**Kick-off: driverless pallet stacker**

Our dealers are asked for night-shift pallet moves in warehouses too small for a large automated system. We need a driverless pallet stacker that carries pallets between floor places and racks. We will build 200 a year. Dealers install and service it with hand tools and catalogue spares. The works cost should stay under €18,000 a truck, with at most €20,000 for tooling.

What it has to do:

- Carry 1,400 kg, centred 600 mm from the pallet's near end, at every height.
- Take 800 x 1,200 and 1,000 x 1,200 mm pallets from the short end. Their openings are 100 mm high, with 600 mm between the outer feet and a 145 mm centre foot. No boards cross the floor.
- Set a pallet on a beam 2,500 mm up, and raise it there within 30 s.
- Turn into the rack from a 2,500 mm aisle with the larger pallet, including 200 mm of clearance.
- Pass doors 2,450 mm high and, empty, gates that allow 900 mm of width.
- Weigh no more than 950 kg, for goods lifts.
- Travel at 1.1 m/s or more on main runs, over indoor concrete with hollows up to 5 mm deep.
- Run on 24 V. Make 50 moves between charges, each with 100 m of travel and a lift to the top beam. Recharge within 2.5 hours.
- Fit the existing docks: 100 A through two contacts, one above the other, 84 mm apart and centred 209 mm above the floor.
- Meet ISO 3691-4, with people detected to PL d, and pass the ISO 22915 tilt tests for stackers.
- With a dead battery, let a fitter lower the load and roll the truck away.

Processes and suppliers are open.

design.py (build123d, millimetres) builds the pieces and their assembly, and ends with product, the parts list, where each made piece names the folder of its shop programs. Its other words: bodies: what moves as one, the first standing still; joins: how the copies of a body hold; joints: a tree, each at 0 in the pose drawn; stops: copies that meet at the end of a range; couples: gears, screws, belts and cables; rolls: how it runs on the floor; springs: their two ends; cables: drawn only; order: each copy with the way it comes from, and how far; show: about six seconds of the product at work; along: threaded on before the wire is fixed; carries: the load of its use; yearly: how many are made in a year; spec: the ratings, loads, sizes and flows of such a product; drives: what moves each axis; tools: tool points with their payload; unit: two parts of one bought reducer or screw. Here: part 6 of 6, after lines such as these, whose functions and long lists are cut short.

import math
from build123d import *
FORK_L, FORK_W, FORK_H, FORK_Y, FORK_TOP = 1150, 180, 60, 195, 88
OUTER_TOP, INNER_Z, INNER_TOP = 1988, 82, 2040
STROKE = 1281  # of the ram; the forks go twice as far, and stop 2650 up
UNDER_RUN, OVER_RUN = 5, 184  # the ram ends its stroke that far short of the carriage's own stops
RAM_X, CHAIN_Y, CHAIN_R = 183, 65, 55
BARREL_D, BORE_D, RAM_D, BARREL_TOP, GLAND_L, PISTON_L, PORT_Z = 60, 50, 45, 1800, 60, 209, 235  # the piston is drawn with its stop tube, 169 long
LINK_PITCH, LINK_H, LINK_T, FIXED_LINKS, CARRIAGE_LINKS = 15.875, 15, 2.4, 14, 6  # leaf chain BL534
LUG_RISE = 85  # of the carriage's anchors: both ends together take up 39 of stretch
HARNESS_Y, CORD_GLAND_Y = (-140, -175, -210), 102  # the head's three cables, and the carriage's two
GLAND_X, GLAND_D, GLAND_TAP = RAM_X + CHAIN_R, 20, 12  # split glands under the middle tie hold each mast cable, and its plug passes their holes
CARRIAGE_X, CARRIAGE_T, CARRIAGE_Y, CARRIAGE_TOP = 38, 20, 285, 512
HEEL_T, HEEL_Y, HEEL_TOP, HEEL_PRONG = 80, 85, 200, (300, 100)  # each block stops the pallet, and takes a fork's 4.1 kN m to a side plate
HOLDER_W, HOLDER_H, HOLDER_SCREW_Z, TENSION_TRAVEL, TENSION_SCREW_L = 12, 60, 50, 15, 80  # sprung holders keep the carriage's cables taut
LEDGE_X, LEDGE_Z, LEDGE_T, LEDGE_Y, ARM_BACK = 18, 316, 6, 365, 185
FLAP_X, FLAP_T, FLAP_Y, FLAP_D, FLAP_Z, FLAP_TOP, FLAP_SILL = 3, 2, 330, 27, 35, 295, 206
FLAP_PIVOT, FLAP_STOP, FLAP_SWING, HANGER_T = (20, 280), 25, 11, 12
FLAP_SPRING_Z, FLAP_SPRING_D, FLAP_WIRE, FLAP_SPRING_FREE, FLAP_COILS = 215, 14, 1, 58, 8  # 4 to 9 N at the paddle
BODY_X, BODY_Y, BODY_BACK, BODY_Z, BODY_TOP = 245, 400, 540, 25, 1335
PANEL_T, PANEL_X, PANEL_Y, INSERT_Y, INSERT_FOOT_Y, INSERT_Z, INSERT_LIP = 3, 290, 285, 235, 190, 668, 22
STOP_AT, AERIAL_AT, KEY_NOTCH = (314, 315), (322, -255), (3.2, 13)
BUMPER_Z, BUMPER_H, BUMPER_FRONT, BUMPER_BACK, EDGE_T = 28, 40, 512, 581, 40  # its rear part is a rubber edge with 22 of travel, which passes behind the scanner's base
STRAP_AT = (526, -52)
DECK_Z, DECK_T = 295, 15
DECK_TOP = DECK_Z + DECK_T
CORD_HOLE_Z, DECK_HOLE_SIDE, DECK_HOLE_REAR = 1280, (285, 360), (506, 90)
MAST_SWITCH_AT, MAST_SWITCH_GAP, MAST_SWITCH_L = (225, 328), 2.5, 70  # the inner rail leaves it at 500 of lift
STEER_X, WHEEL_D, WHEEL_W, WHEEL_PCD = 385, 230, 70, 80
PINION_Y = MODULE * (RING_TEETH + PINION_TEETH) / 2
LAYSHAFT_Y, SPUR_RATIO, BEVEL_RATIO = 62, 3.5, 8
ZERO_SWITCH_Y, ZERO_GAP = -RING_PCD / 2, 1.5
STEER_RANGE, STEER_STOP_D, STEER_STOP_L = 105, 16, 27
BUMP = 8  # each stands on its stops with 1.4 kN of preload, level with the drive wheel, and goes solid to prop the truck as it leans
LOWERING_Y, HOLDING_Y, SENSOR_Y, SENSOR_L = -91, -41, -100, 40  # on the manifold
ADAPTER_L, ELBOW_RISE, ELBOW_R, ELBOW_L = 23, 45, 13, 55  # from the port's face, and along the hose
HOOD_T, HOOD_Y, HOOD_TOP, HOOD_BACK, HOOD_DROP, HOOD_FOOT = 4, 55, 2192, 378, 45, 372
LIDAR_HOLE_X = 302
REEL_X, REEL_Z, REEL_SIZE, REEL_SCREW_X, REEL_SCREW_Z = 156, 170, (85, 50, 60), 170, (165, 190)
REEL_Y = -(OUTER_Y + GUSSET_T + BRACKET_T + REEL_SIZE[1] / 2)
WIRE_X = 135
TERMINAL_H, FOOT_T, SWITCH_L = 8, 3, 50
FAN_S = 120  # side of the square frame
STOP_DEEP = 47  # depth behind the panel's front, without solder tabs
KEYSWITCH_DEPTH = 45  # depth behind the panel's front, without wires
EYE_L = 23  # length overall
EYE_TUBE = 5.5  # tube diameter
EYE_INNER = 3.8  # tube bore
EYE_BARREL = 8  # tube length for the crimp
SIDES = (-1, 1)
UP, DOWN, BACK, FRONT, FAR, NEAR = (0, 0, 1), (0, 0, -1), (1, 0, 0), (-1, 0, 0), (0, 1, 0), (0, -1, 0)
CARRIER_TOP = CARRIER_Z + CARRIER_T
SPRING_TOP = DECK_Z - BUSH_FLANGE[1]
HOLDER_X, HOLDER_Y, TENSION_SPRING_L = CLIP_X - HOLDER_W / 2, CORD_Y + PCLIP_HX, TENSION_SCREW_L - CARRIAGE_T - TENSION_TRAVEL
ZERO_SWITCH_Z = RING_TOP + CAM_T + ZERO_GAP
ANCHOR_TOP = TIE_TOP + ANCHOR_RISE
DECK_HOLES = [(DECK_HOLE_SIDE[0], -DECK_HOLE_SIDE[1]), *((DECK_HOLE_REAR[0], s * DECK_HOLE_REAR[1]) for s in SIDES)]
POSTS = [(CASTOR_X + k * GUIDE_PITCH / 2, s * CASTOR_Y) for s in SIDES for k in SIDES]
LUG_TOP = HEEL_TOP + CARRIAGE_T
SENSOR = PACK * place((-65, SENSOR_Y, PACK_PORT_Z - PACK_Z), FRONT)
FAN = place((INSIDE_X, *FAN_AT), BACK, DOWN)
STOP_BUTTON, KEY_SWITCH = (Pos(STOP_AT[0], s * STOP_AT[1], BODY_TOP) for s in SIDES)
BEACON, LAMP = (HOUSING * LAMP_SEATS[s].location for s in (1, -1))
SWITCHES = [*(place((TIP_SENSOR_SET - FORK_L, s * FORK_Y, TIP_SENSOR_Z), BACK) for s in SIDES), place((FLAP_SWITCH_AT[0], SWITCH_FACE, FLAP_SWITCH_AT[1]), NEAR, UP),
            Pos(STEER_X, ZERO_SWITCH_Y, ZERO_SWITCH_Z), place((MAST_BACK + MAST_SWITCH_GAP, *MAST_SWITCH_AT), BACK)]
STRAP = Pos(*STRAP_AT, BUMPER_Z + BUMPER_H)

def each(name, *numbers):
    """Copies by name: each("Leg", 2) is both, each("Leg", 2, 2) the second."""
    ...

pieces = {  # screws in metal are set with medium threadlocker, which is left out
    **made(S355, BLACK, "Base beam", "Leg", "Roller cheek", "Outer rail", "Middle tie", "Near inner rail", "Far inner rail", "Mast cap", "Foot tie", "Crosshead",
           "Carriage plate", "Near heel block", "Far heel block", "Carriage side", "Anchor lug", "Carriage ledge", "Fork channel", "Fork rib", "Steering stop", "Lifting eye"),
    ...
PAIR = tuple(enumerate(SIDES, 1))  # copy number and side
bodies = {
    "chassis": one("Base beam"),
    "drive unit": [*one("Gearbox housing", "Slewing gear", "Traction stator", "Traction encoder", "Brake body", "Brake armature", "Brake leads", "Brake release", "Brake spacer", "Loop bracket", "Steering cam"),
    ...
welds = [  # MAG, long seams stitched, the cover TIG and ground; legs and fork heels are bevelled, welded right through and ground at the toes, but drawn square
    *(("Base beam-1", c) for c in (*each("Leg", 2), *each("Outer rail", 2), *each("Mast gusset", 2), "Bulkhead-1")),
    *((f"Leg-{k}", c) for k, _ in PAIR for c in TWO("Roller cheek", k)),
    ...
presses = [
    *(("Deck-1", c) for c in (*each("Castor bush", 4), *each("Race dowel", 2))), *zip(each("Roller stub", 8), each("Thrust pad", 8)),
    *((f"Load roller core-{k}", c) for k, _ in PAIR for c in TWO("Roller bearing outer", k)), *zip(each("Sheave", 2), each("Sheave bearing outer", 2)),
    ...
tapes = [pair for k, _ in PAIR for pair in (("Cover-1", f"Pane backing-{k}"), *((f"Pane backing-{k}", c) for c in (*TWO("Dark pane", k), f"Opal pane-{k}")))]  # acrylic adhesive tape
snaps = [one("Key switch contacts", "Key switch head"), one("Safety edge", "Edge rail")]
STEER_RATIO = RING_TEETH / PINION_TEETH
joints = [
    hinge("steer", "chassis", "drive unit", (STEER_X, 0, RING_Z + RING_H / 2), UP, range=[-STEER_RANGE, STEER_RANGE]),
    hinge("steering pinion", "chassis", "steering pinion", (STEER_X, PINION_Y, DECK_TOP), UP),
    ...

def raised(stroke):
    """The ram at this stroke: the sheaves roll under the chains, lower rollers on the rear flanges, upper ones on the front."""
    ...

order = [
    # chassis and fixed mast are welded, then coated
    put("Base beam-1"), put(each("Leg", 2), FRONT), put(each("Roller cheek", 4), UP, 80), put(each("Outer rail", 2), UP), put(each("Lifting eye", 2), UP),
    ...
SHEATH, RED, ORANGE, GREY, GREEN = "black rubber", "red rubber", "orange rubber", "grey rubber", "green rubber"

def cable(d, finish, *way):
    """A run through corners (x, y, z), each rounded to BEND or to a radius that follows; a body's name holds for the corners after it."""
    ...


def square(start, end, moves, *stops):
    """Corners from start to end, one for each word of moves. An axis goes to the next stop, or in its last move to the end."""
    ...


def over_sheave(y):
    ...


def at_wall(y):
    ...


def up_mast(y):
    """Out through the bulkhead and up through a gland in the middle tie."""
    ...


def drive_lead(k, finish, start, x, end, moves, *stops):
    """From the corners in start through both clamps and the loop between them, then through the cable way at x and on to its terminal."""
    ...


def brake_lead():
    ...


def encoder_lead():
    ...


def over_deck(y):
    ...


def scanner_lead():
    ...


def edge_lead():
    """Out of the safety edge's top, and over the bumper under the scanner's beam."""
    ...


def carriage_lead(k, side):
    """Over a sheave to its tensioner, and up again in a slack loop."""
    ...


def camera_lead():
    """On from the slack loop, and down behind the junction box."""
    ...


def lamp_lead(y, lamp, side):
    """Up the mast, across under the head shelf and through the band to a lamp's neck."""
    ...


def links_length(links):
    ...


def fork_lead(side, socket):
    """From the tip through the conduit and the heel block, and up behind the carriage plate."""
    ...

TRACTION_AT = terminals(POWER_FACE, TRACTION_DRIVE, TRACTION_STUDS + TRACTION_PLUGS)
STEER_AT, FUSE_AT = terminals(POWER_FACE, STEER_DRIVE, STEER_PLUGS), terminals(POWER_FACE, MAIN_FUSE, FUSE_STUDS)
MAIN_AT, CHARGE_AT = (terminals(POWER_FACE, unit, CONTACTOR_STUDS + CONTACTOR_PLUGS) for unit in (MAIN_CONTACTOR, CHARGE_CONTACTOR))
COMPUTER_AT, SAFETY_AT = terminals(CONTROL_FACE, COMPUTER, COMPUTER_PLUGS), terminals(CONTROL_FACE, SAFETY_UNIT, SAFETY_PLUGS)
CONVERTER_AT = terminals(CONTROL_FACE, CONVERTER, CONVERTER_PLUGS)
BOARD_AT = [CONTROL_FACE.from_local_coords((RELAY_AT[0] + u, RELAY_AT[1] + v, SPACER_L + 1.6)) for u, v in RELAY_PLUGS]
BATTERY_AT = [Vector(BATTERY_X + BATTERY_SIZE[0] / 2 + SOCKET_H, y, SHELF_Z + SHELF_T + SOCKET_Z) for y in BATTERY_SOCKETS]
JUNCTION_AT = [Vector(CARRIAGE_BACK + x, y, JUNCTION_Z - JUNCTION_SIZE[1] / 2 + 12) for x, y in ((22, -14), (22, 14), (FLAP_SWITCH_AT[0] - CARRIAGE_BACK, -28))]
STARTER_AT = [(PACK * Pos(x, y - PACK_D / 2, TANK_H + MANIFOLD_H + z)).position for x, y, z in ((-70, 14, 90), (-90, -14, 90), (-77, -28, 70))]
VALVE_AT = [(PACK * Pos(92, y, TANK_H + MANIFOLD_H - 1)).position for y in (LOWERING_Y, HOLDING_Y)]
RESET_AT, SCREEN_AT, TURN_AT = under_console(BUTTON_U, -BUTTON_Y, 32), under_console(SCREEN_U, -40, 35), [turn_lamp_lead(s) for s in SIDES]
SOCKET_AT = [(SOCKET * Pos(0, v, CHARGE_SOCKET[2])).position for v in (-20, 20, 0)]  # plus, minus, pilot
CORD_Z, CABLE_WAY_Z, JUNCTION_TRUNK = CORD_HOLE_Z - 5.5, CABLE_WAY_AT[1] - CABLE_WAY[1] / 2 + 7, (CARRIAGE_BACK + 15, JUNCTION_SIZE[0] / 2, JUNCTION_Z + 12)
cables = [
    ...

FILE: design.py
    cable(8, ORANGE, *square((STEER_X + 12, PINION_Y, DECK_TOP + 215), STEER_AT[0], "z x yz x y", 550, 516, 317)),  # W10 steering motor
    cable(6, GREEN, *square((STEER_X - 12, PINION_Y, DECK_TOP + 215), STEER_AT[1], "z x yz x y", 559, 524, 311)),  # W11 steering encoder
    cable(4, GREY, *square((STEER_X, ZERO_SWITCH_Y, ZERO_SWITCH_Z + SWITCH_L), STEER_AT[2], "z xz y z xz y", 354, 514, 401, 305, 544)),  # W12 zero switch
    drive_lead(4, SHEATH, brake_lead(), 324, BOARD_AT[7], "y z xy z x", 372, 1116, 300),  # W13 brake and its release switch
    drive_lead(3, GREEN, encoder_lead(), 333, TRACTION_AT[8], "y xz y", 322),  # W14 traction encoder
    cable(4, RED, *square(FUSE_AT[3], CONVERTER_AT[8], "y xz z y x", 385, 356, 422)),  # W15 converter plus
    cable(4, SHEATH, *square(BATTERY_AT[1], CONVERTER_AT[7], "x yz x", 485)),  # W15 converter minus
    cable(4, SHEATH, *square(KEY_SWITCH.position + (0, -15, 2 - KEYSWITCH_DEPTH), CONVERTER_AT[2], "z xy yz x", 1279, 315, 282)),  # W16 key switch
    cable(6, SHEATH, *square(CONVERTER_AT[0], COMPUTER_AT[15], "x y yz x", 349, -32)),  # W17 computer supply
    cable(4, SHEATH, *square(CONVERTER_AT[3], SAFETY_AT[7], "x yz x", 350)),  # W17 safety controller supply
    cable(5, SHEATH, *square(CONVERTER_AT[5], BOARD_AT[6], "x yz x", 318)),  # W17 relay board supply
    cable(5, GREY, *square(COMPUTER_AT[14], SAFETY_AT[4], "x yz x", 353)),  # W18 computer to safety controller
    cable(5, GREY, *square(SAFETY_AT[3], BOARD_AT[4], "x y xz x", 353, 295)),  # W19 stop channels and their read-back
    cable(4, GREY, *square(COMPUTER_AT[13], BOARD_AT[5], "x z y xz x", 335, 1114, 275)),  # W20 commands
    cable(4, SHEATH, *square(BOARD_AT[0], VALVE_AT[1], "x yz xy z", 306, -11, 1119)),  # W21 holding valve
    cable(4, SHEATH, *square(BOARD_AT[1], STARTER_AT[2], "x yz y z y", 122, 1111, -348)),  # W21 pump starter coil
    cable(4, SHEATH, *square(BOARD_AT[2], TRACTION_AT[12], "x xy z xy y", 321, 339, 350, 276)),  # W21 the controller's coil supply
    cable(4, SHEATH, *square(BOARD_AT[3], CHARGE_AT[2], "x xy z xy y", 319, 334, 350, 291)),  # W21 charging contactor coil
    cable(5, GREY, *square(SAFETY_AT[15], TRACTION_AT[7], "x z y z x y", 358, 1113, 370)),  # W22 traction CAN and enable
    cable(5, GREY, *square(SAFETY_AT[11], STEER_AT[3], "x y xy z x y", 372, 338, 351, 364)),  # W23 steering CAN and enable
    cable(4, GREY, *square(COMPUTER_AT[12], BATTERY_AT[0], "x z xy z x", 335, 1112, 489)),  # W24 battery CAN
    cable(5, SHEATH, *square(STOP_BUTTON.position + (0, 0, -STOP_DEEP), SAFETY_AT[0], "z y x yz x", 1251, -98, 353)),  # W25 stop button
    cable(4, SHEATH, RESET_AT[0], *square(RESET_AT[1], SAFETY_AT[1], "z xy x", 349)),  # W26 reset button
    cable(5, SHEATH, *scanner_lead(), *square(over_deck(5 - DECK_HOLE_REAR[1]), SAFETY_AT[13], "z xy z x", 409, 528)),  # W27 low scanner
    cable(4, SHEATH, *edge_lead(), *square(over_deck(-5 - DECK_HOLE_REAR[1]), SAFETY_AT[12], "z xy z x", 408, 529)),  # W28 safety edge
    cable(5, SHEATH, *square((REEL_X + REEL_SIZE[0] / 2, REEL_Y, REEL_Z), (*DECK_HOLES[0], DECK_Z), "x z xyz z", 262, 205, 260), *square((*DECK_HOLES[0], DECK_TOP + 2), SAFETY_AT[8], "z xy z yz x", 328, 359, -388, 1092)),  # W29 height encoder
    cable(7, SHEATH, *square(COMPUTER_AT[4], at_wall(HARNESS_Y[0]), "x yz x", 344), *up_mast(HARNESS_Y[0]), *square((GLAND_X, HARNESS_Y[0], 1920), (LIDAR_HOLE_X, 0, OUTER_TOP + HOOD_T), "x y z")),  # W30 lidar
    cable(5, SHEATH, *square(COMPUTER_AT[3], at_wall(HARNESS_Y[1]), "x yz x", 338), *lamp_lead(HARNESS_Y[1], BEACON, 1)),  # W31 beacon
    cable(5, SHEATH, *square(COMPUTER_AT[2], at_wall(HARNESS_Y[2]), "x yz x", 338), *lamp_lead(HARNESS_Y[2], LAMP, -1)),  # W32 signal lamp
    cable(7, GREY, *square(SAFETY_AT[2], at_wall(CORD_GLAND_Y), "x yz x", 359), *carriage_lead(*PAIR[1]), JUNCTION_TRUNK),  # W33 carriage sensors
    cable(7, GREEN, *square(COMPUTER_AT[7], at_wall(-CORD_GLAND_Y), "x yz x", 344), *carriage_lead(*PAIR[0]), *camera_lead()),  # W34 pallet camera
    *(cable(4, GREY, *fork_lead(s, socket)) for s, socket in zip(SIDES, JUNCTION_AT)),  # W36 fork tip switches
    cable(4, GREY, "carriage", *square((SWITCHES[2] * Pos(0, 0, SWITCH_L)).position, JUNCTION_AT[2], "y z")),  # W37 flap switch
    cable(6, GREEN, SCREEN_AT[0], *square(SCREEN_AT[1], COMPUTER_AT[6], "xy yz x", 349, -109)),  # W38 touch screen
    cable(3, SHEATH, *square((*AERIAL_AT, BODY_TOP + PANEL_T - 16), COMPUTER_AT[0], "z xz yz x", 1250, 332, 1239)),  # W39 aerial
    cable(4, SHEATH, TURN_AT[0][0], *square(TURN_AT[0][1], COMPUTER_AT[10], "y xz yz x", -308, 335, 1106)),  # W40 near turn lamp
    cable(4, SHEATH, TURN_AT[1][0], *square(TURN_AT[1][1], COMPUTER_AT[11], "xz y yz x", 340, 1111, -131)),  # W40 far turn lamp
    cable(4, RED, *square(CONVERTER_AT[4], TRACTION_AT[11], "x y z xz y", 350, 355, 600)),  # W41 the controller's key input
    cable(4, RED, *square(CONVERTER_AT[1], STEER_AT[6], "x xy z y x y", 315, 345, 352, 311)),  # W41 the steering drive's key input
    cable(4, SHEATH, *square((FAN * Pos(0, -FAN_S / 2 - 12, 2.2)).position, CONVERTER_AT[6], "y xz xy z x", 30, 260, 789, 471)),  # W42 fan
    cable(4, SHEATH, *square(TRACTION_AT[13], MAIN_AT[2], "y xz y", 299)),  # W43 main contactor coil
    cable(4, SHEATH, *square(TRACTION_AT[14], VALVE_AT[0], "y xz y xy z", 290, 420, 770, -190)),  # W44 lowering valve
    cable(4, GREY, *square(MAIN_AT[3], SAFETY_AT[6], "y xy z x y x", 286, 330, 357, 355)),  # W45 mirror contact
    cable(5, GREEN, *square(TRACTION_AT[10], SAFETY_AT[14], "y xy z y x", 353, 357, 376)),  # W46 traction encoder, looped through
    cable(5, GREEN, *square(STEER_AT[5], SAFETY_AT[10], "y xy z y x", 299, 379, 371)),  # W46 steering encoder, looped through
    cable(4, GREY, *square((SWITCHES[4] * Pos(0, 0, MAST_SWITCH_L)).position, SAFETY_AT[5], "x xy z x y x", 281, 335, 362, 360)),  # W47 mast switch
    cable(4, GREY, *square((SENSOR * Pos(0, 0, SENSOR_L)).position, SAFETY_AT[9], "x yz xz yz x", 263, -385, 842, 357, 1088)),  # W48 pressure sensor
    cable(4, SHEATH, *square(BOARD_AT[8], TRACTION_AT[9], "x yz xy z y xz y", 295, 295, 1199, 297, 350, 704, 323)),  # W49 the controller's brake output
    cable(10, RED, *square(SOCKET_AT[0], FUSE_AT[2] + (0, -2, 0), "x y z")),  # W50 charging socket plus
    cable(10, SHEATH, *square(SOCKET_AT[1], BATTERY_AT[5], "x xy z xyz z x", 329, 408, 373, 831, 505, 978)),  # W50 charging socket minus
    cable(4, GREY, *square(SOCKET_AT[2], COMPUTER_AT[9], "x xy z xy z x", 319, 320, 376, 1125, 369)),  # W51 charging socket pilot
    cable(EYE_INNER, "steel", *square((STRAP * Pos(EYE_L - EYE_BARREL, 0, EYE_TUBE / 2)).position, (BUMPER_BACK + EDGE_T + 7, STRAP_AT[1], 0), "x z")),  # earthing strap
    cable(1, "steel", (WIRE_X, REEL_Y, REEL_Z + REEL_SIZE[2] / 2 + 8), "carriage", (WIRE_X, REEL_Y, LEDGE_Z - 14)),  # the height encoder's draw wire
    *(cable(LINK_H, "blackened steel", (RAM_X + CHAIN_R, s * CHAIN_Y, ANCHOR_TOP + links_length(FIXED_LINKS)), *over_sheave(s * CHAIN_Y),
            (RAM_X - CHAIN_R, s * CHAIN_Y, LUG_TOP + LUG_RISE + links_length(CARRIAGE_LINKS))) for s in SIDES),  # lift chains, their running links
]

product = {
    "name": "Driverless pallet stacker",
    "yearly": 200,

    "pieces": pieces,
    "bodies": bodies,
    "joins": [[*pair, kind] for pairs, kind in ((welds, "weld"), (presses, "press"), (tapes, "glue"), (snaps, "snap")) for pair in pairs],
    "joints": joints,
    "stops": [
        *({"joint": "steer", "at": s * STEER_RANGE, "between": ["Steering cam-1", "Steering stop-1"]} for s in SIDES),
        {"joint": "lift", "at": 0, "between": ["Cylinder ram-1", "Cylinder barrel-1"]},
        {"joint": "lift", "at": STROKE, "between": ["Cylinder ram-1", "Cylinder barrel-1"]},
        {"joint": "carriage", "at": -UNDER_RUN, "between": ["Carriage side-1", "Foot tie-1"]},
        {"joint": "carriage", "at": STROKE + OVER_RUN, "between": ["Carriage side-1", "Mast cap-1"]},
        *({"joint": "flap", "at": at, "between": ["Load flap-1", "Flap screw-3"]} for at in (0, FLAP_SWING)),
        *({"joint": f"tensioner {k}", "at": s * TENSION_TRAVEL, "between": [f"{name}-{k}", f"Anchor lug-{k}"]} for k, _ in PAIR for name, s in (("Cable holder", -1), ("Tensioner sleeve", 1))),
        *({"joint": f"castor travel {k}", "at": at, "between": [f"{name}-{2 * k}", f"Castor bush-{2 * k}"]} for k, _ in PAIR for name, at in (("Rebound washer", 0), ("Castor post", BUMP))),
    ],
    "couples": [
        {"follows": "steering pinion", "drive": "steer", "ratio": -STEER_RATIO, "between": ["Steering pinion-1", "Slewing gear-1"]},
        {"follows": "layshaft", "drive": "traction", "ratio": BEVEL_RATIO, "between": ["Gearbox layshaft-1", "Gearbox output-1"], "unit": True},
        {"follows": "traction rotor", "drive": "layshaft", "ratio": -SPUR_RATIO, "between": ["Gearbox input-1", "Gearbox layshaft-1"], "unit": True},
        {"follows": "carriage", "drive": "lift", "ratio": 1, "cable": True},
    ],
    "drives": [
        {"joint": "traction", "by": ["Traction stator-1", "Traction rotor-1"], "rated": 125, "peak": 330, "speed": 640, "brake": True},  # 5 N m x 28 x 0.9; 1.29 m/s; the brake gives 224 N m, 0.24 g when empty
        {"joint": "steer", "by": ["Steering motor-1", "Steering shaft-1"], "rated": 230, "peak": 460, "speed": 84},  # 1.27 N m x 35 x 6.15 x 0.85
        {"joint": "lift", "by": ["Cylinder barrel-1", "Cylinder ram-1"], "rated": 35400, "peak": 37300, "speed": 57, "brake": True},
    ],
    "tools": [{"on": "Fork channel-1", "at": [-600, 0, FORK_TOP], "payload_kg": 1400}],  # so loaded, it stands a side slope of 6.8 % at 2,000 of lift and about 4.7 % at full lift
    "carries": [{"on": each("Fork channel", 2), "newtons": 13700}],
    "rolls": {"along": list(FRONT), "driven_by": "traction",
              "wheels": [["traction", "Drive wheel tread-1"], *([f"load roller {k}", f"Load roller tread-{k}"] for k, _ in PAIR), *([f"castor wheel {k}", f"Castor wheel-{k}"] for k, _ in PAIR)]},
    "springs": [
        {"copy": "Flap spring-1", "from": ["carriage", [CARRIAGE_X, 0, FLAP_SPRING_Z]], "to": ["flap", [FLAP_X + FLAP_T, 0, FLAP_SPRING_Z]]},
        *({"copy": f"Castor spring-{k}", "from": ["chassis", [*at, SPRING_TOP]], "to": [f"castor carrier {(k + 1) // 2}", [*at, CARRIER_TOP]]} for k, at in enumerate(POSTS, 1)),
        *({"copy": f"Tensioner spring-{k}", "from": ["carriage", [HOLDER_X, s * HOLDER_Y, HEEL_TOP]], "to": [f"tensioner {k}", [HOLDER_X, s * HOLDER_Y, HEEL_TOP - TENSION_SPRING_L]]} for k, s in PAIR),
    ],
    "cables": cables,
    "order": order,
    "show": [
        {"move": {"traction": 300}, "seconds": 1.2},
        {"move": {"flap": FLAP_SWING}, "seconds": 0.3},
        {"move": raised(800), "seconds": 1.8},
        {"move": {"traction": 0, "flap": 0}, "seconds": 1},
        {"move": raised(0), "seconds": 1.4},
        {"move": {"steer": 90}, "seconds": 0.7},
        {"move": {"steer": 0}, "seconds": 0.6},
    ],
    "spec": {
        "grams": 740000,
        "volts": 24,
        "size": [FORK_L + BUMPER_BACK + EDGE_T, 2 * BODY_Y, HOOD_TOP],
        "flows": [{"of": "oil", "bar": 190, "in": [RAM_X, -42 - ELBOW_RISE, PORT_Z + ELBOW_L - 2], "out": [RAM_X, 0, PORT_Z + 5], "bore": 5}],
    },
}
